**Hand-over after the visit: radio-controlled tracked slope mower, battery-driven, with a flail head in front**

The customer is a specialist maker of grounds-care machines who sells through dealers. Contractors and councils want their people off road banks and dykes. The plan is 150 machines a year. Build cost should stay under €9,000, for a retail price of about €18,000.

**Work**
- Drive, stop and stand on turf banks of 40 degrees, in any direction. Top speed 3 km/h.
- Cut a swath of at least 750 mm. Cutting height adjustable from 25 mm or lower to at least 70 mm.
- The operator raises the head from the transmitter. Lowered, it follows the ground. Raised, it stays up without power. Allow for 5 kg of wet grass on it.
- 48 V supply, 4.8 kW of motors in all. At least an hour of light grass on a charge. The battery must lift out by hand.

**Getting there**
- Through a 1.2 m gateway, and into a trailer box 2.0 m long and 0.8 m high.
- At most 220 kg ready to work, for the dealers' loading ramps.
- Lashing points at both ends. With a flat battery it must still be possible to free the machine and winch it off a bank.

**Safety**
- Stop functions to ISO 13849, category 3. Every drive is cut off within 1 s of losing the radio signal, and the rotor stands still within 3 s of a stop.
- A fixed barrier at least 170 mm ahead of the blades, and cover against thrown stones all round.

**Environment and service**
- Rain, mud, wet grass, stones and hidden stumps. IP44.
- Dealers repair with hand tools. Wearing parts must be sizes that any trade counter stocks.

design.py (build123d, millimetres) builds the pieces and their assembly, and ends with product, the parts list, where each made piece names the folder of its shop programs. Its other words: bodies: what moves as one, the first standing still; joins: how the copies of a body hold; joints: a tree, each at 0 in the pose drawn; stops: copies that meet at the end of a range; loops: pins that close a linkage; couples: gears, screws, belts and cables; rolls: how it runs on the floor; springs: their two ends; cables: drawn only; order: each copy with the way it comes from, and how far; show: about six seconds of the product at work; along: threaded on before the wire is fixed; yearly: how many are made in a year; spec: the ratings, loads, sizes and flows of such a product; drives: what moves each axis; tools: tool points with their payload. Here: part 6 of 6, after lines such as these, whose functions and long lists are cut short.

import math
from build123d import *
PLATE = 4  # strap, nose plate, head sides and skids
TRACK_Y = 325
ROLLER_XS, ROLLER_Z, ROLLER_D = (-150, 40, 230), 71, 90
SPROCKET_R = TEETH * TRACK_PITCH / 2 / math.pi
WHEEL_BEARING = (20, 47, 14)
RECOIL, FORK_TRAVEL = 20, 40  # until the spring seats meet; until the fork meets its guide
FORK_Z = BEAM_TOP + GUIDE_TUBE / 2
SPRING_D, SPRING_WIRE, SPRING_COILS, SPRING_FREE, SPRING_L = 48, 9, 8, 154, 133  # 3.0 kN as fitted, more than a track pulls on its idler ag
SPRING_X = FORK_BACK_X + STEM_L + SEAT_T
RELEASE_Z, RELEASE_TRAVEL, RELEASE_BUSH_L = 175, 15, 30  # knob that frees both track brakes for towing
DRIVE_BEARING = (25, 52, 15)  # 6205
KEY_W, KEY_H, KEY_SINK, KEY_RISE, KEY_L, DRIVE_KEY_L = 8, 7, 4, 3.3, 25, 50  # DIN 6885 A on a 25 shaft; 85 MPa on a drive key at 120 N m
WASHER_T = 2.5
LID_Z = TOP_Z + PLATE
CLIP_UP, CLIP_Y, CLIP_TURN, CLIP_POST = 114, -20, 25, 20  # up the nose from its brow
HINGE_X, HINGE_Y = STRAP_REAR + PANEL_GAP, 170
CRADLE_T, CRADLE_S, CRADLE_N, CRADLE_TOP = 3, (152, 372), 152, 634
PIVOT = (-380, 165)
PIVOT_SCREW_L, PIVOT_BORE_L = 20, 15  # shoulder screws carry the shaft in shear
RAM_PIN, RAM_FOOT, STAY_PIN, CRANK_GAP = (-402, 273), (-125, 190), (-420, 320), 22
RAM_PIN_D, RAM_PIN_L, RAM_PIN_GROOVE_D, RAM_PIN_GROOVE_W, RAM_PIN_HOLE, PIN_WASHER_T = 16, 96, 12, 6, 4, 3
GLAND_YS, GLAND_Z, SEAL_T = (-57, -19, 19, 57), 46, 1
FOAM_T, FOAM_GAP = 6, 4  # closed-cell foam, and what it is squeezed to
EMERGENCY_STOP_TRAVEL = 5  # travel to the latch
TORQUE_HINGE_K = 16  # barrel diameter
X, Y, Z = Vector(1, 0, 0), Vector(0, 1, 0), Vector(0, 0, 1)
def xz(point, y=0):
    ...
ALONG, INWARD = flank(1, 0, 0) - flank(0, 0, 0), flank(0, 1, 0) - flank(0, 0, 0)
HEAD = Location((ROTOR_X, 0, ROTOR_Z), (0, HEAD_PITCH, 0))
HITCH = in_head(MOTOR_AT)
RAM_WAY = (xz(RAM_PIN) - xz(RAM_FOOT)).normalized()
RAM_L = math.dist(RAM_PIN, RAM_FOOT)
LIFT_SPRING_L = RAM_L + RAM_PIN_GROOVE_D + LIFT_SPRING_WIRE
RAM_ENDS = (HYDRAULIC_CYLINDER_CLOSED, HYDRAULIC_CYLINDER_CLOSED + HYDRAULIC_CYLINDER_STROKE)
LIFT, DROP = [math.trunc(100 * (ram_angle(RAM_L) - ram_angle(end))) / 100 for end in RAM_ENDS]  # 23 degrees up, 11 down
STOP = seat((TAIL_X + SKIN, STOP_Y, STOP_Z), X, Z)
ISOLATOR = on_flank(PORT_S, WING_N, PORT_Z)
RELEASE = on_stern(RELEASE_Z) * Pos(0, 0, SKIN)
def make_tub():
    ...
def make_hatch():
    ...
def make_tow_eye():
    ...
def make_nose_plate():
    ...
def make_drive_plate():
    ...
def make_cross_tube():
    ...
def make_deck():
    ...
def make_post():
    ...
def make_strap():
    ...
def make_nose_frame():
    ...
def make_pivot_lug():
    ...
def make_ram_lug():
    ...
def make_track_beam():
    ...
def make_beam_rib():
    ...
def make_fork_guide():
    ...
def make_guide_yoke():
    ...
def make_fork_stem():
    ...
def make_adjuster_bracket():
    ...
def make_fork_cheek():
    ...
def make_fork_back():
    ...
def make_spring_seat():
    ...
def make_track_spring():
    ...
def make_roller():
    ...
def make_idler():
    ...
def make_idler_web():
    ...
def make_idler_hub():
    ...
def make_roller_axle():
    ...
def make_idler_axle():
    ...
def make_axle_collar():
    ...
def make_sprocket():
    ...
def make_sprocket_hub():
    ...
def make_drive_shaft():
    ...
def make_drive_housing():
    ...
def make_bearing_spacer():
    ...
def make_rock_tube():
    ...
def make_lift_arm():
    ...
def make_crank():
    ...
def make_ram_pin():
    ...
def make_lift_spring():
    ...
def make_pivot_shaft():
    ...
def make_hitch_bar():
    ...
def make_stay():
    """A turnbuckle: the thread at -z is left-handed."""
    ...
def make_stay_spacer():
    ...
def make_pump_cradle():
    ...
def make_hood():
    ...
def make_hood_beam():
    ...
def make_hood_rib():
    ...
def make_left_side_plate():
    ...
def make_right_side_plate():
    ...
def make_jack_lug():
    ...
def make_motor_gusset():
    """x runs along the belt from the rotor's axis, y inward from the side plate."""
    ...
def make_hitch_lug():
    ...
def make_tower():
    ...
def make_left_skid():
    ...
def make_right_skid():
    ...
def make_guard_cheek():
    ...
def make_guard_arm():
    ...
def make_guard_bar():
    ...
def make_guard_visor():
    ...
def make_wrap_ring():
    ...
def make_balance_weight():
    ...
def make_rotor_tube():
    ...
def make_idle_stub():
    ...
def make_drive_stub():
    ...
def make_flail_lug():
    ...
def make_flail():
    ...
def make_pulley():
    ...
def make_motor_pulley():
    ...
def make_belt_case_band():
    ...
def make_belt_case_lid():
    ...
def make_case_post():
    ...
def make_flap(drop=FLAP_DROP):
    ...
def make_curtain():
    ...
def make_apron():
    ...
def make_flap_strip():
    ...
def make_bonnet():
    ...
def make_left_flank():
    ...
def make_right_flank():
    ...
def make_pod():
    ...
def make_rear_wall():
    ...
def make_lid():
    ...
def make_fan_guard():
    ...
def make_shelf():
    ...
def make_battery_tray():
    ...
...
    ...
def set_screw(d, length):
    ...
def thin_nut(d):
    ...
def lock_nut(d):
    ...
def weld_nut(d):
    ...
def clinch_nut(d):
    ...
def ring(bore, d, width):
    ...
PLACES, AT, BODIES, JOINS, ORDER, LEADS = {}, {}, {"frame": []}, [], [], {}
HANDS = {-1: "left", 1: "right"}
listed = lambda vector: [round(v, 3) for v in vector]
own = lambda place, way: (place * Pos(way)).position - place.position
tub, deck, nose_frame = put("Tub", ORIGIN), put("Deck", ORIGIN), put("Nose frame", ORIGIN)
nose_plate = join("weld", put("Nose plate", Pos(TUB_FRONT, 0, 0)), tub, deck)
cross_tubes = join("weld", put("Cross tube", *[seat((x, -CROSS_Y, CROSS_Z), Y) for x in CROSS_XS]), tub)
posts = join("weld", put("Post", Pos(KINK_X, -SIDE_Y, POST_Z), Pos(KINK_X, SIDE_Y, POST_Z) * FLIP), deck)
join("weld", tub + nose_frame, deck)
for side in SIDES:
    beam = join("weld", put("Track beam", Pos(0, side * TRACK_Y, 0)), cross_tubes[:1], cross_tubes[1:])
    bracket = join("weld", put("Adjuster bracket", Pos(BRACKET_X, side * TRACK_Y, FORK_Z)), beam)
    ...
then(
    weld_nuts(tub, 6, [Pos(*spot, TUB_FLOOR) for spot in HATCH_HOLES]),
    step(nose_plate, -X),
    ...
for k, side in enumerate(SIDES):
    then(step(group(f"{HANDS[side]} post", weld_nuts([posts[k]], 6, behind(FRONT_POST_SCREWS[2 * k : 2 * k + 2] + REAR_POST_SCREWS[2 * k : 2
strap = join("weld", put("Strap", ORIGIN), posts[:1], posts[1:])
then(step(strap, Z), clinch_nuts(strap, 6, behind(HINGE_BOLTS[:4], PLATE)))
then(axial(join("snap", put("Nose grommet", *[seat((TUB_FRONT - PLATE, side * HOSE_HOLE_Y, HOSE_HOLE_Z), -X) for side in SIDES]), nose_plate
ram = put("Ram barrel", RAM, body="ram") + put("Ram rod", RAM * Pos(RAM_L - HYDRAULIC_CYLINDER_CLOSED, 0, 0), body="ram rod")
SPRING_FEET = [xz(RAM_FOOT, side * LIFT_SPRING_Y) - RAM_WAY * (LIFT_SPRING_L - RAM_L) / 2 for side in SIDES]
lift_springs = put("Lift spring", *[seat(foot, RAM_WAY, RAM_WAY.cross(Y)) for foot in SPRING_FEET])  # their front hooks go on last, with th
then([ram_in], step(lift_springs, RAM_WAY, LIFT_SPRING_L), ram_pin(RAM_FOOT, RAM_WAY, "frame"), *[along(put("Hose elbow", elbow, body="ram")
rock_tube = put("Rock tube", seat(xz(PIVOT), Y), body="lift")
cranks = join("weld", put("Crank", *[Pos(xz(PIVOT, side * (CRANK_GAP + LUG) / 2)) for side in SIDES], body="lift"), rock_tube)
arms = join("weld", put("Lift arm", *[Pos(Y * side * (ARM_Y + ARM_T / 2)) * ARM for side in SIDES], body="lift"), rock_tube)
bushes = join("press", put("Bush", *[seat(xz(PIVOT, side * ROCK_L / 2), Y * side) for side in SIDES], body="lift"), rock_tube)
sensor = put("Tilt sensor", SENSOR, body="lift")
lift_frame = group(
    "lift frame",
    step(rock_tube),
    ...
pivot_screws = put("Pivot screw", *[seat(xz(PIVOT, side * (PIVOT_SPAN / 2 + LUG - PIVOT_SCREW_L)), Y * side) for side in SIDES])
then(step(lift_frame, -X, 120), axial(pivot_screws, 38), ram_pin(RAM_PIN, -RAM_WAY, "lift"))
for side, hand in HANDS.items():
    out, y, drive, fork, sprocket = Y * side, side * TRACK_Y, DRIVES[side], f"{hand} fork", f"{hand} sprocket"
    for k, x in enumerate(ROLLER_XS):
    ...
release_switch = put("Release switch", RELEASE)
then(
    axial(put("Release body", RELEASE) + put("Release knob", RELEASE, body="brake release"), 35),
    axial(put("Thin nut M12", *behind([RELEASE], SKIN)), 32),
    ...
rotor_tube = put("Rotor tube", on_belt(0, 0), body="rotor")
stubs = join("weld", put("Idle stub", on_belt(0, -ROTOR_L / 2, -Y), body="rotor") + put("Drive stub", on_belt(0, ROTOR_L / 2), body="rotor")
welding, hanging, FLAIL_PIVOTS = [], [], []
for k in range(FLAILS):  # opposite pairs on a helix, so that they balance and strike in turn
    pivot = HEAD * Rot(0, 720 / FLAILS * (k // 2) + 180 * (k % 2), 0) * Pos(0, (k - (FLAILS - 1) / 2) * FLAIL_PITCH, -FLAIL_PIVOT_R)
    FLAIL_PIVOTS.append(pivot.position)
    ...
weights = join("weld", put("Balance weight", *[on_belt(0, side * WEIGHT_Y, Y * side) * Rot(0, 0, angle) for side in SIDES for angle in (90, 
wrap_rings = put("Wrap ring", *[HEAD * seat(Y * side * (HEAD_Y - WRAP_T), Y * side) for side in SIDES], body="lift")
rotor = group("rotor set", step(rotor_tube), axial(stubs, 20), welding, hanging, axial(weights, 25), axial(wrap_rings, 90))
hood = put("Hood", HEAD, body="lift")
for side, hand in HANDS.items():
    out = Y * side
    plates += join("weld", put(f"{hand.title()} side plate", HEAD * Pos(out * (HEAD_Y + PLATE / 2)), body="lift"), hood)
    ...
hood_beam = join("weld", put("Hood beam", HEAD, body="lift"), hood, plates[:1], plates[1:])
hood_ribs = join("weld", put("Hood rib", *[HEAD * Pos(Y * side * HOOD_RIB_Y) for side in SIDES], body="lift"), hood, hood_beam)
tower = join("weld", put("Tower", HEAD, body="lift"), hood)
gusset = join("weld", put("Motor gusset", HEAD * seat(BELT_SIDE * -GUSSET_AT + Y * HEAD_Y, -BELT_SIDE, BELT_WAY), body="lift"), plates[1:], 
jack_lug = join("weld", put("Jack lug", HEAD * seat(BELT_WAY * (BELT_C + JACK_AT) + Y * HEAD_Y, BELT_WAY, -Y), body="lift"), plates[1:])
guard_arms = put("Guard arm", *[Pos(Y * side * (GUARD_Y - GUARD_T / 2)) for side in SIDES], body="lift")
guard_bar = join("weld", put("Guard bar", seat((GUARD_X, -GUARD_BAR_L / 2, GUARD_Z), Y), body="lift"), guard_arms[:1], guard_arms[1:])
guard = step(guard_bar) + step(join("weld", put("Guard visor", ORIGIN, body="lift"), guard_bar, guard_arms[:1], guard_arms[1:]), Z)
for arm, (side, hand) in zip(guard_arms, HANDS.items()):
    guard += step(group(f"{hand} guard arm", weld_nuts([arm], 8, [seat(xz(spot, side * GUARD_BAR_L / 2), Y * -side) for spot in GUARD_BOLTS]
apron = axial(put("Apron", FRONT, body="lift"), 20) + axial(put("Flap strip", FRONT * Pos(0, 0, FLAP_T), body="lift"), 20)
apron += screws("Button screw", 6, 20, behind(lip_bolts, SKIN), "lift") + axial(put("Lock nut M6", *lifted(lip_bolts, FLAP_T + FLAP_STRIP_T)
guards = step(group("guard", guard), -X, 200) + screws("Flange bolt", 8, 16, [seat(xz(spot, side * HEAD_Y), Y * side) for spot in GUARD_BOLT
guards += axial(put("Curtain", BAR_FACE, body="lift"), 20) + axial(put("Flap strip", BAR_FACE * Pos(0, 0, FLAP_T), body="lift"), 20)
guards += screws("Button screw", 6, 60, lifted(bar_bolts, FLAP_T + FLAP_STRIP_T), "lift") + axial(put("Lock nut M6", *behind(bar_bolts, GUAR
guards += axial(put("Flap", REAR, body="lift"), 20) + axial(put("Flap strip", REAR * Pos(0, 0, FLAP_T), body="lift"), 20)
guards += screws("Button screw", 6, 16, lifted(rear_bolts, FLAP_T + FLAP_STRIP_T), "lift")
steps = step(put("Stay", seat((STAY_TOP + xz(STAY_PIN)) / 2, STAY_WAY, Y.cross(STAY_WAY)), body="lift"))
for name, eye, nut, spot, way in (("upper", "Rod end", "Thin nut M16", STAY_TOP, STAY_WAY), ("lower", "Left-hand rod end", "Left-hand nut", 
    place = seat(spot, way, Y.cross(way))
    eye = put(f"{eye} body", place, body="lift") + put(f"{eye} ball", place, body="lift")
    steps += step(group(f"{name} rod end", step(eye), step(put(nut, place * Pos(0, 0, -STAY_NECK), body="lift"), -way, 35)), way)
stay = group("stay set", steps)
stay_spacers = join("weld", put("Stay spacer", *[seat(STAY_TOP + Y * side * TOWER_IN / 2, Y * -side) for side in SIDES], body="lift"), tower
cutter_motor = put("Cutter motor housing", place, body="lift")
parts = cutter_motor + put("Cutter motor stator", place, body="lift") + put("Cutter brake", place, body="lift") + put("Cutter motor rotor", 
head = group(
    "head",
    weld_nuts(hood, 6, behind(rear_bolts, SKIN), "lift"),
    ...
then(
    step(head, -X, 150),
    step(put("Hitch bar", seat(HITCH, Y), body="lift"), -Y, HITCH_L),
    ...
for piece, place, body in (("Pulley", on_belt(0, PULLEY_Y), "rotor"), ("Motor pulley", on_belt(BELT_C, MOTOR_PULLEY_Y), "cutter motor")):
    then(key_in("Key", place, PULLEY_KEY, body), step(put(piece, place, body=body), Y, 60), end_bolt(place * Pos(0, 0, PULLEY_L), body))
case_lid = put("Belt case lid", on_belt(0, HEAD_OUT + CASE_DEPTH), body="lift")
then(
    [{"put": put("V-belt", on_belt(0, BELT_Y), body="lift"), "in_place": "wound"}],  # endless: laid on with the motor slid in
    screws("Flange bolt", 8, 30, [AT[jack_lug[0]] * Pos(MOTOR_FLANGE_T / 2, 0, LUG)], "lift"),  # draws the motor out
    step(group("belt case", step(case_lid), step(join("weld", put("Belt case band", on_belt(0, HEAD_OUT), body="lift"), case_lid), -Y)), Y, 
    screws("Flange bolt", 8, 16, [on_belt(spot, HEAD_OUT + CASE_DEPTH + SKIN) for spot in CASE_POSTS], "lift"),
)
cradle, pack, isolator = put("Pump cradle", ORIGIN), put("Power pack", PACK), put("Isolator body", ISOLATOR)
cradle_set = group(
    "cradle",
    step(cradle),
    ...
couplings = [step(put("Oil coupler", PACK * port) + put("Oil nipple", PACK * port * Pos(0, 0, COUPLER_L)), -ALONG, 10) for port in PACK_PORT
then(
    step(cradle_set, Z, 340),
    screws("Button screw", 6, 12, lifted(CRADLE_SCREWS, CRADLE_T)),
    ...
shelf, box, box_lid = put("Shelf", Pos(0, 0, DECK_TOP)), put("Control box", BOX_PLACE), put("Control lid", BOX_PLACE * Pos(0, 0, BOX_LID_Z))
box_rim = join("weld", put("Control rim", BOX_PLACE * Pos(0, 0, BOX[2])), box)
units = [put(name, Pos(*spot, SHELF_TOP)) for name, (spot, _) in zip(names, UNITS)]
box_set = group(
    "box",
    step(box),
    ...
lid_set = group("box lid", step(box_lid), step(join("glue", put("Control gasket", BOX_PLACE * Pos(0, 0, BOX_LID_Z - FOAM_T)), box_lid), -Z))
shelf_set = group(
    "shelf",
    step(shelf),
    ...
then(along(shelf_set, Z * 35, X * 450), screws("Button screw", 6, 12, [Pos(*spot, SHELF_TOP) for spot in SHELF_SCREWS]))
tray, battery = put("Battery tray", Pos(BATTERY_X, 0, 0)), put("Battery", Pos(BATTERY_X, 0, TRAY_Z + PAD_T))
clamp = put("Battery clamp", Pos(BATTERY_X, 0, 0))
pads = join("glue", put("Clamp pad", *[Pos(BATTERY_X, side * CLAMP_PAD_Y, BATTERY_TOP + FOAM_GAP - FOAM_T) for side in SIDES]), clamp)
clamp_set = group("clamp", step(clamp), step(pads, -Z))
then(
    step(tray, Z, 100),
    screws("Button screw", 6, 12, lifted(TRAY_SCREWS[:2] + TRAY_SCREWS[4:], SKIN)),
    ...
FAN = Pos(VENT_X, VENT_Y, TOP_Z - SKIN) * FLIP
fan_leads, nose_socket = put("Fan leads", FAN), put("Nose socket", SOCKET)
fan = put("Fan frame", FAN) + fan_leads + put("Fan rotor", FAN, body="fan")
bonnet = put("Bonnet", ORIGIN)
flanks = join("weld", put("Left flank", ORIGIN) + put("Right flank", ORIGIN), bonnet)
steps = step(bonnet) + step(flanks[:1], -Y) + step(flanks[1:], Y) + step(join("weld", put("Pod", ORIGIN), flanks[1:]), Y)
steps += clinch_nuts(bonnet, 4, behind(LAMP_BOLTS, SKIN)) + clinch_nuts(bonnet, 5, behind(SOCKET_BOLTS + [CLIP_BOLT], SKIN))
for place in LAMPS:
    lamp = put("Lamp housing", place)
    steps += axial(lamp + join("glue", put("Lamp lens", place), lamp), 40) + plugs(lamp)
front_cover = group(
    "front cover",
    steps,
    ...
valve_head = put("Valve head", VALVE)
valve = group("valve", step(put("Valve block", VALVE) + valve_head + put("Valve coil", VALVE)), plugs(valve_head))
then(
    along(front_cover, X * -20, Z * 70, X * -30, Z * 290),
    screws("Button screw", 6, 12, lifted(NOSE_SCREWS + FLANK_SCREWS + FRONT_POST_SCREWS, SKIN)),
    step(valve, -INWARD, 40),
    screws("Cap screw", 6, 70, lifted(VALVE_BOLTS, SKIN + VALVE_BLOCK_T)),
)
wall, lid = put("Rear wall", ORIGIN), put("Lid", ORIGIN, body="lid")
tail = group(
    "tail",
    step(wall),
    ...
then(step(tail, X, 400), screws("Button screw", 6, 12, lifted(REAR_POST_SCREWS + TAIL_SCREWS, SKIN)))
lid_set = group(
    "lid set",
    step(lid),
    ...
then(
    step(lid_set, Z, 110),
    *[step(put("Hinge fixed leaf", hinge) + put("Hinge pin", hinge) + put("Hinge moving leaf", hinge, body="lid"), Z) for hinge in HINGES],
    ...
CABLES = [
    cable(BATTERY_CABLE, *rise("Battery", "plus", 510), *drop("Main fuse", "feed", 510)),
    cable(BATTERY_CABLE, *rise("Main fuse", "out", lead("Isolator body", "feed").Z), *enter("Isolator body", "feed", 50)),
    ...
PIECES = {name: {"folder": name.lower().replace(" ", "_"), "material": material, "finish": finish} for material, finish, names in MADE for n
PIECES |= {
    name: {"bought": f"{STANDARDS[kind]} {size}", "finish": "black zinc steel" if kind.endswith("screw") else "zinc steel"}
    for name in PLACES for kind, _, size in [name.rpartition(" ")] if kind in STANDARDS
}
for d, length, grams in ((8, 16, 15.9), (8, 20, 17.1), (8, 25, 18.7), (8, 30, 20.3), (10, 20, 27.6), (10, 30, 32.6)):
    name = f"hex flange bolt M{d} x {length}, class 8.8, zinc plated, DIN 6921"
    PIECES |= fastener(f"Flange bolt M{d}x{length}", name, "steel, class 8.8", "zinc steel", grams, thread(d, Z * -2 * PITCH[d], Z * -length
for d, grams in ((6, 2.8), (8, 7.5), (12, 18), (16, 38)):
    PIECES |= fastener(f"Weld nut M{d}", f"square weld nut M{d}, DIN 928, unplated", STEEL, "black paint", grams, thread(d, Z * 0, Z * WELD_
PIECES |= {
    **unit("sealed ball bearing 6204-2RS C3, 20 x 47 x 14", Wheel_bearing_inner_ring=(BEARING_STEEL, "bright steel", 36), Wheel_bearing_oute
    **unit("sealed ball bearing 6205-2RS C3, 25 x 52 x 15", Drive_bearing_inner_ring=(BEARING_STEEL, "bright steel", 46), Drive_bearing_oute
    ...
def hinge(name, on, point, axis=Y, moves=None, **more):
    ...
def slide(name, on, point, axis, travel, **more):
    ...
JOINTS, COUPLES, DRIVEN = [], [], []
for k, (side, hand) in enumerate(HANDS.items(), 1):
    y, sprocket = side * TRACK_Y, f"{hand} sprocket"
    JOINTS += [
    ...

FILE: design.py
JOINTS += [
    hinge("lift", "frame", xz(PIVOT), range=[DROP, LIFT]),
    hinge("ram", "frame", xz(RAM_FOOT), range=[-3, 5]),
    slide("ram rod", "ram", xz(RAM_PIN), RAM_WAY, [round(end - RAM_L, 2) for end in RAM_ENDS]),
    hinge("rotor", "lift", HEAD.position),
    hinge("cutter motor", "lift", HITCH),
    *[hinge(f"flail {k}", "rotor", pivot, slack=True, holds_by="load") for k, pivot in enumerate(FLAIL_PIVOTS, 1)],
    hinge("lid", "frame", (HINGE_X, 0, LID_Z + TORQUE_HINGE_K / 2), -Y, range=[0, 180], after={"left latch": 180, "right latch": 180}, holds_by=["Hinge moving leaf-1", "Hinge fixed leaf-1"]),
    hinge("fan", "frame", FAN.position, Z),
    hinge("isolator", "frame", ISOLATOR.position, -INWARD, range=[0, 90], holds_by=["Isolator knob-1", "Isolator body-1"]),
    slide("stop button", "frame", STOP.position, -X, [0, EMERGENCY_STOP_TRAVEL], holds_by=["Stop button head-1", "Stop button body-1"]),
    slide("brake release", "frame", RELEASE.position, own(RELEASE, Z), [0, RELEASE_TRAVEL], holds_by=["Release knob-1", "Release body-1"]),
]


def tracks(left, right):
    """Sprocket and roller angles for so many millimetres of each track."""
    turns = {}
    for hand, way in zip(HANDS.values(), (left, right)):
        turns[f"{hand} sprocket"] = round(math.degrees(way / SPROCKET_R))
        turns |= {f"{hand} roller {n + 1}": round(math.degrees(way / (ROLLER_D / 2))) for n in range(len(ROLLER_XS))}
    return turns


if __name__ == "__main__":
    assembly = Compound(children=[
        *[place * piece for piece in [make_tub()] for place in PLACES["Tub"]],  # Tub
        *[place * piece for piece in [make_nose_plate()] for place in PLACES["Nose plate"]],  # Nose plate
        *[place * piece for piece in [make_drive_plate()] for place in PLACES["Drive plate"]],  # Drive plate
        *[place * piece for piece in [make_cross_tube()] for place in PLACES["Cross tube"]],  # Cross tube
        *[place * piece for piece in [make_deck()] for place in PLACES["Deck"]],  # Deck
        *[place * piece for piece in [make_post()] for place in PLACES["Post"]],  # Post
        *[place * piece for piece in [make_strap()] for place in PLACES["Strap"]],  # Strap
        *[place * piece for piece in [make_nose_frame()] for place in PLACES["Nose frame"]],  # Nose frame
        *[place * piece for piece in [make_pivot_lug()] for place in PLACES["Pivot lug"]],  # Pivot lug
        *[place * piece for piece in [make_ram_lug()] for place in PLACES["Ram lug"]],  # Ram lug
        *[place * piece for piece in [make_tow_eye()] for place in PLACES["Tow eye"]],  # Tow eye
        *[place * piece for piece in [make_hatch()] for place in PLACES["Hatch"]],  # Hatch
        *[place * piece for piece in [make_track_beam()] for place in PLACES["Track beam"]],  # Track beam
        *[place * piece for piece in [make_beam_rib()] for place in PLACES["Beam rib"]],  # Beam rib
        *[place * piece for piece in [make_fork_guide()] for place in PLACES["Fork guide"]],  # Fork guide
        *[place * piece for piece in [make_guide_yoke()] for place in PLACES["Guide yoke"]],  # Guide yoke
        *[place * piece for piece in [make_adjuster_bracket()] for place in PLACES["Adjuster bracket"]],  # Adjuster bracket
        *[place * piece for piece in [make_fork_stem()] for place in PLACES["Fork stem"]],  # Fork stem
        *[place * piece for piece in [make_fork_cheek()] for place in PLACES["Fork cheek"]],  # Fork cheek
        *[place * piece for piece in [make_fork_back()] for place in PLACES["Fork back"]],  # Fork back
        *[place * piece for piece in [make_spring_seat()] for place in PLACES["Spring seat"]],  # Spring seat
        *[place * piece for piece in [make_rock_tube()] for place in PLACES["Rock tube"]],  # Rock tube
        *[place * piece for piece in [make_lift_arm()] for place in PLACES["Lift arm"]],  # Lift arm
        *[place * piece for piece in [make_crank()] for place in PLACES["Crank"]],  # Crank
        *[place * piece for piece in [make_left_skid()] for place in PLACES["Left skid"]],  # Left skid
        *[place * piece for piece in [make_right_skid()] for place in PLACES["Right skid"]],  # Right skid
        *[place * piece for piece in [make_battery_tray()] for place in PLACES["Battery tray"]],  # Battery tray
        *[place * piece for piece in [make_battery_clamp()] for place in PLACES["Battery clamp"]],  # Battery clamp
        *[place * piece for piece in [make_rotor_tube()] for place in PLACES["Rotor tube"]],  # Rotor tube
        *[place * piece for piece in [make_idle_stub()] for place in PLACES["Idle stub"]],  # Idle stub
        *[place * piece for piece in [make_drive_stub()] for place in PLACES["Drive stub"]],  # Drive stub
        *[place * piece for piece in [make_flail_lug()] for place in PLACES["Flail lug"]],  # Flail lug
        *[place * piece for piece in [make_balance_weight()] for place in PLACES["Balance weight"]],  # Balance weight
        *[place * piece for piece in [make_wrap_ring()] for place in PLACES["Wrap ring"]],  # Wrap ring
        *[place * piece for piece in [make_guard_bar()] for place in PLACES["Guard bar"]],  # Guard bar
        *[place * piece for piece in [make_guard_cheek()] for place in PLACES["Guard cheek"]],  # Guard cheek
        *[place * piece for piece in [make_guard_arm()] for place in PLACES["Guard arm"]],  # Guard arm
        *[place * piece for piece in [make_guard_visor()] for place in PLACES["Guard visor"]],  # Guard visor
        *[place * piece for piece in [make_flap_strip()] for place in PLACES["Flap strip"]],  # Flap strip
        *[place * piece for piece in [make_hood()] for place in PLACES["Hood"]],  # Hood
        *[place * piece for piece in [make_hood_beam()] for place in PLACES["Hood beam"]],  # Hood beam
        *[place * piece for piece in [make_hood_rib()] for place in PLACES["Hood rib"]],  # Hood rib
        *[place * piece for piece in [make_left_side_plate()] for place in PLACES["Left side plate"]],  # Left side plate
        *[place * piece for piece in [make_right_side_plate()] for place in PLACES["Right side plate"]],  # Right side plate
        *[place * piece for piece in [make_motor_gusset()] for place in PLACES["Motor gusset"]],  # Motor gusset
        *[place * piece for piece in [make_jack_lug()] for place in PLACES["Jack lug"]],  # Jack lug
        *[place * piece for piece in [make_hitch_lug()] for place in PLACES["Hitch lug"]],  # Hitch lug
        *[place * piece for piece in [make_tower()] for place in PLACES["Tower"]],  # Tower
        *[place * piece for piece in [make_roller_axle()] for place in PLACES["Roller axle"]],  # Roller axle
        *[place * piece for piece in [make_idler_axle()] for place in PLACES["Idler axle"]],  # Idler axle
        *[place * piece for piece in [make_axle_collar()] for place in PLACES["Axle collar"]],  # Axle collar
        *[place * piece for piece in [make_stay()] for place in PLACES["Stay"]],  # Stay
        *[place * piece for piece in [make_stay_spacer()] for place in PLACES["Stay spacer"]],  # Stay spacer
        *[place * piece for piece in [make_case_post()] for place in PLACES["Case post"]],  # Case post
        *[place * piece for piece in [make_bearing_spacer()] for place in PLACES["Bearing spacer"]],  # Bearing spacer
        *[place * piece for piece in [make_sprocket()] for place in PLACES["Sprocket"]],  # Sprocket
        *[place * piece for piece in [make_drive_shaft()] for place in PLACES["Drive shaft"]],  # Drive shaft
        *[place * piece for piece in [make_sprocket_hub()] for place in PLACES["Sprocket hub"]],  # Sprocket hub
        *[place * piece for piece in [make_hitch_bar()] for place in PLACES["Hitch bar"]],  # Hitch bar
        *[place * piece for piece in [make_pivot_shaft()] for place in PLACES["Pivot shaft"]],  # Pivot shaft
        *[place * piece for piece in [make_flail()] for place in PLACES["Flail"]],  # Flail
        *[place * piece for piece in [make_track_spring()] for place in PLACES["Track spring"]],  # Track spring
        *[place * piece for piece in [make_lift_spring()] for place in PLACES["Lift spring"]],  # Lift spring
        *[place * piece for piece in [make_ram_pin()] for place in PLACES["Ram pin"]],  # Ram pin
        *[place * piece for piece in [make_roller()] for place in PLACES["Roller"]],  # Roller
        *[place * piece for piece in [make_idler()] for place in PLACES["Idler"]],  # Idler
        *[place * piece for piece in [make_idler_web()] for place in PLACES["Idler web"]],  # Idler web
        *[place * piece for piece in [make_idler_hub()] for place in PLACES["Idler hub"]],  # Idler hub
        *[place * piece for piece in [make_drive_housing()] for place in PLACES["Drive housing"]],  # Drive housing
        *[place * piece for piece in [make_pulley()] for place in PLACES["Pulley"]],  # Pulley
        *[place * piece for piece in [make_motor_pulley()] for place in PLACES["Motor pulley"]],  # Motor pulley
        *[place * piece for piece in [make_bonnet()] for place in PLACES["Bonnet"]],  # Bonnet
        *[place * piece for piece in [make_left_flank()] for place in PLACES["Left flank"]],  # Left flank
        *[place * piece for piece in [make_right_flank()] for place in PLACES["Right flank"]],  # Right flank
        *[place * piece for piece in [make_pod()] for place in PLACES["Pod"]],  # Pod
        *[place * piece for piece in [make_rear_wall()] for place in PLACES["Rear wall"]],  # Rear wall
        *[place * piece for piece in [make_lid()] for place in PLACES["Lid"]],  # Lid
        *[place * piece for piece in [make_belt_case_band()] for place in PLACES["Belt case band"]],  # Belt case band
        *[place * piece for piece in [make_belt_case_lid()] for place in PLACES["Belt case lid"]],  # Belt case lid
        *[place * piece for piece in [make_pump_cradle()] for place in PLACES["Pump cradle"]],  # Pump cradle
        *[place * piece for piece in [make_fan_guard()] for place in PLACES["Fan guard"]],  # Fan guard
        *[place * piece for piece in [make_shelf()] for place in PLACES["Shelf"]],  # Shelf
        *[place * piece for piece in [make_control_box()] for place in PLACES["Control box"]],  # Control box
        *[place * piece for piece in [make_control_rim()] for place in PLACES["Control rim"]],  # Control rim
        *[place * piece for piece in [make_control_lid()] for place in PLACES["Control lid"]],  # Control lid
        *[place * piece for piece in [make_flap()] for place in PLACES["Flap"]],  # Flap
        *[place * piece for piece in [make_curtain()] for place in PLACES["Curtain"]],  # Curtain
        *[place * piece for piece in [make_apron()] for place in PLACES["Apron"]],  # Apron
        *[place * piece for piece in [make_battery_pad()] for place in PLACES["Battery pad"]],  # Battery pad
        *[place * piece for piece in [make_control_gasket()] for place in PLACES["Control gasket"]],  # Control gasket
        *[place * piece for piece in [make_clamp_pad()] for place in PLACES["Clamp pad"]],  # Clamp pad
        *[place * piece for piece in [make_control_board()] for place in PLACES["Control board"]],  # Control board
        *[place * piece for piece in [clinch_nut(6)] for place in PLACES["Clinch nut M6"]],  # Clinch nut M6
        *[place * piece for piece in [ring(17, 30, PIN_WASHER_T)] for place in PLACES["Washer M16"]],  # Washer M16
        *[place * piece for piece in [button_screw(5, 16)] for place in PLACES["Button screw M5x16"]],  # Button screw M5x16
        *[place * piece for piece in [hex_bolt(12, 150)] for place in PLACES["Bolt M12x150"]],  # Bolt M12x150
        *[place * piece for piece in [hex_bolt(16, 130)] for place in PLACES["Bolt M16x130"]],  # Bolt M16x130
        *[place * piece for piece in [thin_nut(16)] for place in PLACES["Thin nut M16"]],  # Thin nut M16
        *[place * piece for piece in [hex_bolt(12, 80)] for place in PLACES["Bolt M12x80"]],  # Bolt M12x80
        *[place * piece for piece in [cap_screw(8, 35)] for place in PLACES["Cap screw M8x35"]],  # Cap screw M8x35
        *[place * piece for piece in [lock_nut(10)] for place in PLACES["Lock nut M10"]],  # Lock nut M10
        *[place * piece for piece in [set_screw(6, 5)] for place in PLACES["Set screw M6x5"]],  # Set screw M6x5
        *[place * piece for piece in [thin_nut(12)] for place in PLACES["Thin nut M12"]],  # Thin nut M12
        *[place * piece for piece in [button_screw(6, 20)] for place in PLACES["Button screw M6x20"]],  # Button screw M6x20
        *[place * piece for piece in [button_screw(6, 16)] for place in PLACES["Button screw M6x16"]],  # Button screw M6x16
        *[place * piece for piece in [button_screw(6, 60)] for place in PLACES["Button screw M6x60"]],  # Button screw M6x60
        *[place * piece for piece in [button_screw(5, 30)] for place in PLACES["Button screw M5x30"]],  # Button screw M5x30
        *[place * piece for piece in [lock_nut(6)] for place in PLACES["Lock nut M6"]],  # Lock nut M6
        *[place * piece for piece in [lock_nut(16)] for place in PLACES["Lock nut M16"]],  # Lock nut M16
        *[place * piece for piece in [thin_nut(16)] for place in PLACES["Left-hand nut"]],  # Left-hand nut
        *[place * piece for piece in [hex_bolt(16, 60)] for place in PLACES["Bolt M16x60"]],  # Bolt M16x60
        *[place * piece for piece in [clinch_nut(5)] for place in PLACES["Clinch nut M5"]],  # Clinch nut M5
        *[place * piece for piece in [button_screw(5, 10)] for place in PLACES["Button screw M5x10"]],  # Button screw M5x10
        *[place * piece for piece in [button_screw(6, 12)] for place in PLACES["Button screw M6x12"]],  # Button screw M6x12
        *[place * piece for piece in [clinch_nut(4)] for place in PLACES["Clinch nut M4"]],  # Clinch nut M4
        *[place * piece for piece in [lock_nut(4)] for place in PLACES["Lock nut M4"]],  # Lock nut M4
        *[place * piece for piece in [button_screw(4, 10)] for place in PLACES["Button screw M4x10"]],  # Button screw M4x10
        *[place * piece for piece in [button_screw(4, 12)] for place in PLACES["Button screw M4x12"]],  # Button screw M4x12
        *[place * piece for piece in [button_screw(4, 16)] for place in PLACES["Button screw M4x16"]],  # Button screw M4x16
        *[place * piece for piece in [cap_screw(6, 70)] for place in PLACES["Cap screw M6x70"]],  # Cap screw M6x70
        *[place * piece for piece in [countersunk_screw(6, 16)] for place in PLACES["Countersunk screw M6x16"]],  # Countersunk screw M6x16
        *[place * piece for piece in [flange_bolt(8, 16)] for place in PLACES["Flange bolt M8x16"]],  # Flange bolt M8x16
        *[place * piece for piece in [flange_bolt(8, 20)] for place in PLACES["Flange bolt M8x20"]],  # Flange bolt M8x20
        *[place * piece for piece in [flange_bolt(8, 30)] for place in PLACES["Flange bolt M8x30"]],  # Flange bolt M8x30
        *[place * piece for piece in [flange_bolt(8, 25)] for place in PLACES["Flange bolt M8x25"]],  # Flange bolt M8x25
        *[place * piece for piece in [flange_bolt(10, 20)] for place in PLACES["Flange bolt M10x20"]],  # Flange bolt M10x20
        *[place * piece for piece in [flange_bolt(10, 30)] for place in PLACES["Flange bolt M10x30"]],  # Flange bolt M10x30
        *[place * piece for piece in [weld_nut(6)] for place in PLACES["Weld nut M6"]],  # Weld nut M6
        *[place * piece for piece in [weld_nut(8)] for place in PLACES["Weld nut M8"]],  # Weld nut M8
        *[place * piece for piece in [weld_nut(12)] for place in PLACES["Weld nut M12"]],  # Weld nut M12
        *[place * piece for piece in [weld_nut(16)] for place in PLACES["Weld nut M16"]],  # Weld nut M16
        *[place * piece for piece in [ring(WHEEL_BEARING[0], 28.6, WHEEL_BEARING[2])] for place in PLACES["Wheel bearing inner ring"]],  # Wheel bearing inner ring
        *[place * piece for piece in [ring(28.7, *WHEEL_BEARING[1:])] for place in PLACES["Wheel bearing outer ring"]],  # Wheel bearing outer ring
        *[place * piece for piece in [ring(DRIVE_BEARING[0], 33.6, DRIVE_BEARING[2])] for place in PLACES["Drive bearing inner ring"]],  # Drive bearing inner ring
        *[place * piece for piece in [ring(33.7, *DRIVE_BEARING[1:])] for place in PLACES["Drive bearing outer ring"]],  # Drive bearing outer ring
        *[place * piece for piece in [make_track()] for place in PLACES["Track"]],  # Track
        *[place * piece for piece in [make_gearbox_case()] for place in PLACES["Gearbox case"]],  # Gearbox case
        *[place * piece for piece in [make_gearbox_output()] for place in PLACES["Gearbox output"]],  # Gearbox output
        *[place * piece for piece in [make_track_motor_housing()] for place in PLACES["Track motor housing"]],  # Track motor housing
        *[place * piece for piece in [make_track_motor_stator()] for place in PLACES["Track motor stator"]],  # Track motor stator
        *[place * piece for piece in [make_track_motor_rotor()] for place in PLACES["Track motor rotor"]],  # Track motor rotor
        *[place * piece for piece in [make_track_brake()] for place in PLACES["Track brake"]],  # Track brake
        *[place * piece for piece in [make_release_body()] for place in PLACES["Release body"]],  # Release body
        *[place * piece for piece in [make_release_knob()] for place in PLACES["Release knob"]],  # Release knob
        *[place * piece for piece in [make_release_switch()] for place in PLACES["Release switch"]],  # Release switch
        *[place * piece for piece in [make_cutter_motor_housing()] for place in PLACES["Cutter motor housing"]],  # Cutter motor housing
        *[place * piece for piece in [make_cutter_motor_stator()] for place in PLACES["Cutter motor stator"]],  # Cutter motor stator
        *[place * piece for piece in [make_cutter_motor_rotor()] for place in PLACES["Cutter motor rotor"]],  # Cutter motor rotor
        *[place * piece for piece in [make_cutter_brake()] for place in PLACES["Cutter brake"]],  # Cutter brake
        *[place * piece for piece in [make_hydraulic_cylinder_barrel()] for place in PLACES["Ram barrel"]],  # Ram barrel
        *[place * piece for piece in [make_hydraulic_cylinder_rod()] for place in PLACES["Ram rod"]],  # Ram rod
        *[place * piece for piece in [make_hose_elbow()] for place in PLACES["Hose elbow"]],  # Hose elbow
        *[place * piece for piece in [make_power_pack()] for place in PLACES["Power pack"]],  # Power pack
        *[place * piece for piece in [make_oil_coupler()] for place in PLACES["Oil coupler"]],  # Oil coupler
        *[place * piece for piece in [make_oil_nipple()] for place in PLACES["Oil nipple"]],  # Oil nipple
        *[place * piece for piece in [make_valve_block()] for place in PLACES["Valve block"]],  # Valve block
        *[place * piece for piece in [make_valve_head()] for place in PLACES["Valve head"]],  # Valve head
        *[place * piece for piece in [make_valve_coil()] for place in PLACES["Valve coil"]],  # Valve coil
        *[place * piece for piece in [make_battery()] for place in PLACES["Battery"]],  # Battery
        *[place * piece for piece in [make_motor_controller()] for place in PLACES["Motor controller"]],  # Motor controller
        *[place * piece for piece in [make_cutter_controller()] for place in PLACES["Cutter controller"]],  # Cutter controller
        *[place * piece for piece in [make_fuse_block()] for place in PLACES["Fuse block"]],  # Fuse block
        *[place * piece for piece in [make_contactor()] for place in PLACES["Contactor"]],  # Contactor
        *[place * piece for piece in [make_second_contactor()] for place in PLACES["Second contactor"]],  # Second contactor
        *[place * piece for piece in [make_converter()] for place in PLACES["Converter"]],  # Converter
        *[place * piece for piece in [make_main_fuse()] for place in PLACES["Main fuse"]],  # Main fuse
        *[place * piece for piece in [make_receiver()] for place in PLACES["Receiver"]],  # Receiver
        *[place * piece for piece in [make_aerial()] for place in PLACES["Aerial"]],  # Aerial
        *[place * piece for piece in [make_isolator_body()] for place in PLACES["Isolator body"]],  # Isolator body
        *[place * piece for piece in [make_isolator_knob()] for place in PLACES["Isolator knob"]],  # Isolator knob
        *[place * piece for piece in [make_lamp_housing()] for place in PLACES["Lamp housing"]],  # Lamp housing
        *[place * piece for piece in [make_lamp_lens()] for place in PLACES["Lamp lens"]],  # Lamp lens
        *[place * piece for piece in [make_nose_socket()] for place in PLACES["Nose socket"]],  # Nose socket
        *[place * piece for piece in [make_tilt_sensor()] for place in PLACES["Tilt sensor"]],  # Tilt sensor
        *[place * piece for piece in [plug("Power")] for place in PLACES["Power plug"]],  # Power plug
        *[place * piece for piece in [plug("Plus")] for place in PLACES["Plus plug"]],  # Plus plug
        *[place * piece for piece in [plug("Minus")] for place in PLACES["Minus plug"]],  # Minus plug
        *[place * piece for piece in [plug("Motor")] for place in PLACES["Motor plug"]],  # Motor plug
        *[place * piece for piece in [plug("Cutter supply")] for place in PLACES["Cutter supply plug"]],  # Cutter supply plug
        *[place * piece for piece in [plug("Cutter")] for place in PLACES["Cutter plug"]],  # Cutter plug
        *[place * piece for piece in [plug("Signal")] for place in PLACES["Signal plug"]],  # Signal plug
        *[place * piece for piece in [plug("Bus")] for place in PLACES["Bus plug"]],  # Bus plug
        *[place * piece for piece in [plug("Tap")] for place in PLACES["Tap plug"]],  # Tap plug
        *[place * piece for piece in [plug("Coax")] for place in PLACES["Coax plug"]],  # Coax plug
        *[place * piece for piece in [make_edge_trim()] for place in PLACES["Edge trim"]],  # Edge trim
        *[place * piece for piece in [make_latch_anchor()] for place in PLACES["Latch anchor"]],  # Latch anchor
        *[place * piece for piece in [make_latch_strap()] for place in PLACES["Latch strap"]],  # Latch strap
        *[place * piece for piece in [make_latch_keeper()] for place in PLACES["Latch keeper"]],  # Latch keeper
        *[place * piece for piece in [grommet(CRADLE_T)] for place in PLACES["Grommet"]],  # Grommet
        *[place * piece for piece in [grommet(PLATE)] for place in PLACES["Nose grommet"]],  # Nose grommet
        *[place * piece for piece in [make_flange_bearing_unit_housing()] for place in PLACES["Rotor bearing housing"]],  # Rotor bearing housing
        *[place * piece for piece in [make_flange_bearing_unit_outer_ring()] for place in PLACES["Rotor bearing outer ring"]],  # Rotor bearing outer ring
        *[place * piece for piece in [make_flange_bearing_unit_inner_ring()] for place in PLACES["Rotor bearing inner ring"]],  # Rotor bearing inner ring
        *[place * piece for piece in [make_emergency_stop_body()] for place in PLACES["Stop button body"]],  # Stop button body
        *[place * piece for piece in [make_emergency_stop_head()] for place in PLACES["Stop button head"]],  # Stop button head
        *[place * piece for piece in [make_emergency_stop_nut()] for place in PLACES["Stop button nut"]],  # Stop button nut
        *[place * piece for piece in [make_emergency_stop_contacts()] for place in PLACES["Stop button contacts"]],  # Stop button contacts
        *[place * piece for piece in [make_torque_hinge_fixed_leaf()] for place in PLACES["Hinge fixed leaf"]],  # Hinge fixed leaf
        *[place * piece for piece in [make_torque_hinge_moving_leaf()] for place in PLACES["Hinge moving leaf"]],  # Hinge moving leaf
        *[place * piece for piece in [make_torque_hinge_pin()] for place in PLACES["Hinge pin"]],  # Hinge pin
        *[place * piece for piece in [make_fan_frame()] for place in PLACES["Fan frame"]],  # Fan frame
        *[place * piece for piece in [make_fan_rotor()] for place in PLACES["Fan rotor"]],  # Fan rotor
        *[place * piece for piece in [make_fan_leads()] for place in PLACES["Fan leads"]],  # Fan leads
        *[place * piece for piece in [make_rod_end_body()] for place in PLACES["Rod end body"]],  # Rod end body
        *[place * piece for piece in [make_rod_end_ball()] for place in PLACES["Rod end ball"]],  # Rod end ball
        *[place * piece for piece in [make_rod_end_body()] for place in PLACES["Left-hand rod end body"]],  # Left-hand rod end body
        *[place * piece for piece in [make_rod_end_ball()] for place in PLACES["Left-hand rod end ball"]],  # Left-hand rod end ball
        *[place * piece for piece in [make_rubber_buffer_lower_plate()] for place in PLACES["Buffer foot"]],  # Buffer foot
        *[place * piece for piece in [make_rubber_buffer_rubber_body()] for place in PLACES["Buffer rubber"]],  # Buffer rubber
        *[place * piece for piece in [make_rubber_buffer_upper_plate()] for place in PLACES["Buffer top"]],  # Buffer top
        *[place * piece for piece in [make_cable_gland_body()] for place in PLACES["Gland body"]],  # Gland body

        *[place * piece for piece in [make_cable_gland_seal()] for place in PLACES["Gland seal"]],  # Gland seal
        *[place * piece for piece in [make_cable_gland_dome_nut()] for place in PLACES["Gland dome nut"]],  # Gland dome nut
        *[place * piece for piece in [make_cable_gland_locknut()] for place in PLACES["Gland locknut"]],  # Gland locknut
        *[place * piece for piece in [make_p_clip_band()] for place in PLACES["Hose clip"]],  # Hose clip
        *[place * piece for piece in [make_p_clip_liner()] for place in PLACES["Hose clip liner"]],  # Hose clip liner
        *[place * piece for piece in [ring(4.1, 7.2, SEAL_T)] for place in PLACES["Bonded seal"]],  # Bonded seal
        *[place * piece for piece in [ring(4.3, 8, FOAM_GAP)] for place in PLACES["Lid spacer"]],  # Lid spacer
        *[place * piece for piece in [ring(5.3, 10, CLIP_POST)] for place in PLACES["Clip post"]],  # Clip post
        *[place * piece for piece in [make_hexagon_standoff_standoff()] for place in PLACES["Standoff"]],  # Standoff
        *[place * piece for piece in [make_shaft_seal_seal()] for place in PLACES["Shaft seal"]],  # Shaft seal
        *[place * piece for piece in [make_flanged_bush_composite_bush()] for place in PLACES["Bush"]],  # Bush
        *[place * piece for piece in [make_parallel_key_key()] for place in PLACES["Key"]],  # Key
        *[place * piece for piece in [make_parallel_key_key(DRIVE_KEY_L)] for place in PLACES["Drive key"]],  # Drive key
        *[place * piece for piece in [ring(10.5, 30, WASHER_T)] for place in PLACES["Large washer"]],  # Large washer
        *[place * piece for piece in [make_shoulder_screw_screw()] for place in PLACES["Shoulder screw"]],  # Shoulder screw
        *[place * piece for piece in [make_shoulder_screw_screw(PIVOT_SCREW_L)] for place in PLACES["Pivot screw"]],  # Pivot screw
        *[place * piece for piece in [make_r_clip_clip()] for place in PLACES["R-clip"]],  # R-clip
        *[place * piece for piece in [make_v_belt_belt()] for place in PLACES["V-belt"]],  # V-belt
    ])

product = {
    "name": "Tracked slope mower with flail head",
    "yearly": 150,
    "pieces": PIECES,
    "bodies": BODIES,
    "joins": JOINS,
    "joints": JOINTS,
    "stops": [{"joint": f"{hand} fork", "at": RECOIL, "between": [f"Spring seat-{2 * k}", f"Spring seat-{2 * k - 1}"]} for k, hand in enumerate(HANDS.values(), 1)]
    + [{"joint": "lift", "at": end, "between": ["Ram rod-1", "Ram barrel-1"]} for end in (DROP, LIFT)],
    "loops": [{"between": ["ram rod", "lift"], "at": listed(xz(RAM_PIN)), "axis": [0, 1, 0]}],
    "couples": COUPLES + [{"follows": "cutter motor", "drive": "rotor", "between": ["Motor pulley-1", "Pulley-1"], "belt": "V-belt-1"}],
    "springs": [
        {"copy": f"Track spring-{k}", "from": ["frame", [SPRING_X + SPRING_L, side * TRACK_Y, FORK_Z]], "to": [f"{hand} fork", [SPRING_X, side * TRACK_Y, FORK_Z]]}
        for k, (side, hand) in enumerate(HANDS.items(), 1)
    ]
    + [{"copy": spring, "from": ["frame", listed(foot)], "to": ["lift", listed(foot + RAM_WAY * LIFT_SPRING_L)]} for spring, foot in zip(lift_springs, SPRING_FEET)],
    "drives": DRIVEN + [
        {"joint": "lift", "by": ["Ram barrel-1", "Ram rod-1"], "rated": 250, "peak": 280, "speed": 5, "brake": True},  # 2.9 kN at 100 bar on a lever of 97; check valves are its brake
        {"joint": "rotor", "by": ["Cutter motor stator-1", "Cutter motor rotor-1"], "rated": 9, "peak": 18, "speed": 18300, "brake": True},  # the brake stops it in under 2 s
    ],
    "tools": [{"on": "Hood-1", "at": listed(HEAD.position), "payload_kg": 5}],  # wet grass on the head
    "rolls": {"along": [-1, 0, 0], "wheels": []},  # it runs on its tracks
    # Rails
    # 48 V, 125 A: battery, main fuse, isolator, two contactors in series, distribution block (25 mm2). From the block: two track controllers (30 A fuses, 4 mm2), the cutter's
    #   controller (80 A, 16 mm2) and, through its relay, the power pack (15 A). Each motor has one cable from its controller: three phases, Hall sensors, thermistor;
    #   the cutter's carries its brake too. The tracks slow down as the cutter's current rises, so that thick grass doesn't stall it.
    # 24 V, 5 A: converter, fed from the contactor's fused tap, to header J1 of the control board; it feeds lamps, fan, receiver (J4) and tilt sensor (J2).
    # 24 V safe, 3 A: three contacts in series lie in its plus and three in its return (J3): the stop button's, the brake release's and the receiver's stop relays, which
    #   open on the transmitter's stop or 0.5 s without its signal. It feeds both contactors' coils, the pump relay, the valve's coils (raise, lower, float) and the three
    #   brakes, each through a low-side switch of the board (J1, J2). Any one contact drops both contactors, cuts every drive and takes the current off the brakes, whatever
    #   the processor or a switch of the board does. The board reads both channels and the contactors' mirror contacts, which lie in series (J1), and doesn't start if they disagree.
    #   The contactors' precharge resistors fill the controllers' capacitors before both close together; they pass far too little to turn a motor.
    # 3.3 V, 0.5 A: the board's own regulator. CAN links the receiver (J4), the three controllers and the battery (J3); the lift's tilt sensor is an analogue input (J2).
    "cables": CABLES,
    "order": ORDER,
    "show": [
        {"move": {"roll": 540, **tracks(540, 540), "rotor": 1800, "fan": 1080}, "seconds": 2, "steady": True},
        {"move": {"lift": LIFT, "rotor": 2160, "fan": 1800}, "seconds": 1.5},
        {"move": {"roll": 0, **tracks(0, 0), "fan": 2520}, "seconds": 1.5},
        {"move": {"lift": 0, "rotor": 2880, "fan": 2880}, "seconds": 1},
    ],
    # The covers shed rain, but the tub is open and drains; each electric unit and the control box is sealed on its own
    "spec": {"grams": 200000, "volts": 48, "watts": 4800, "ip": 44},
}
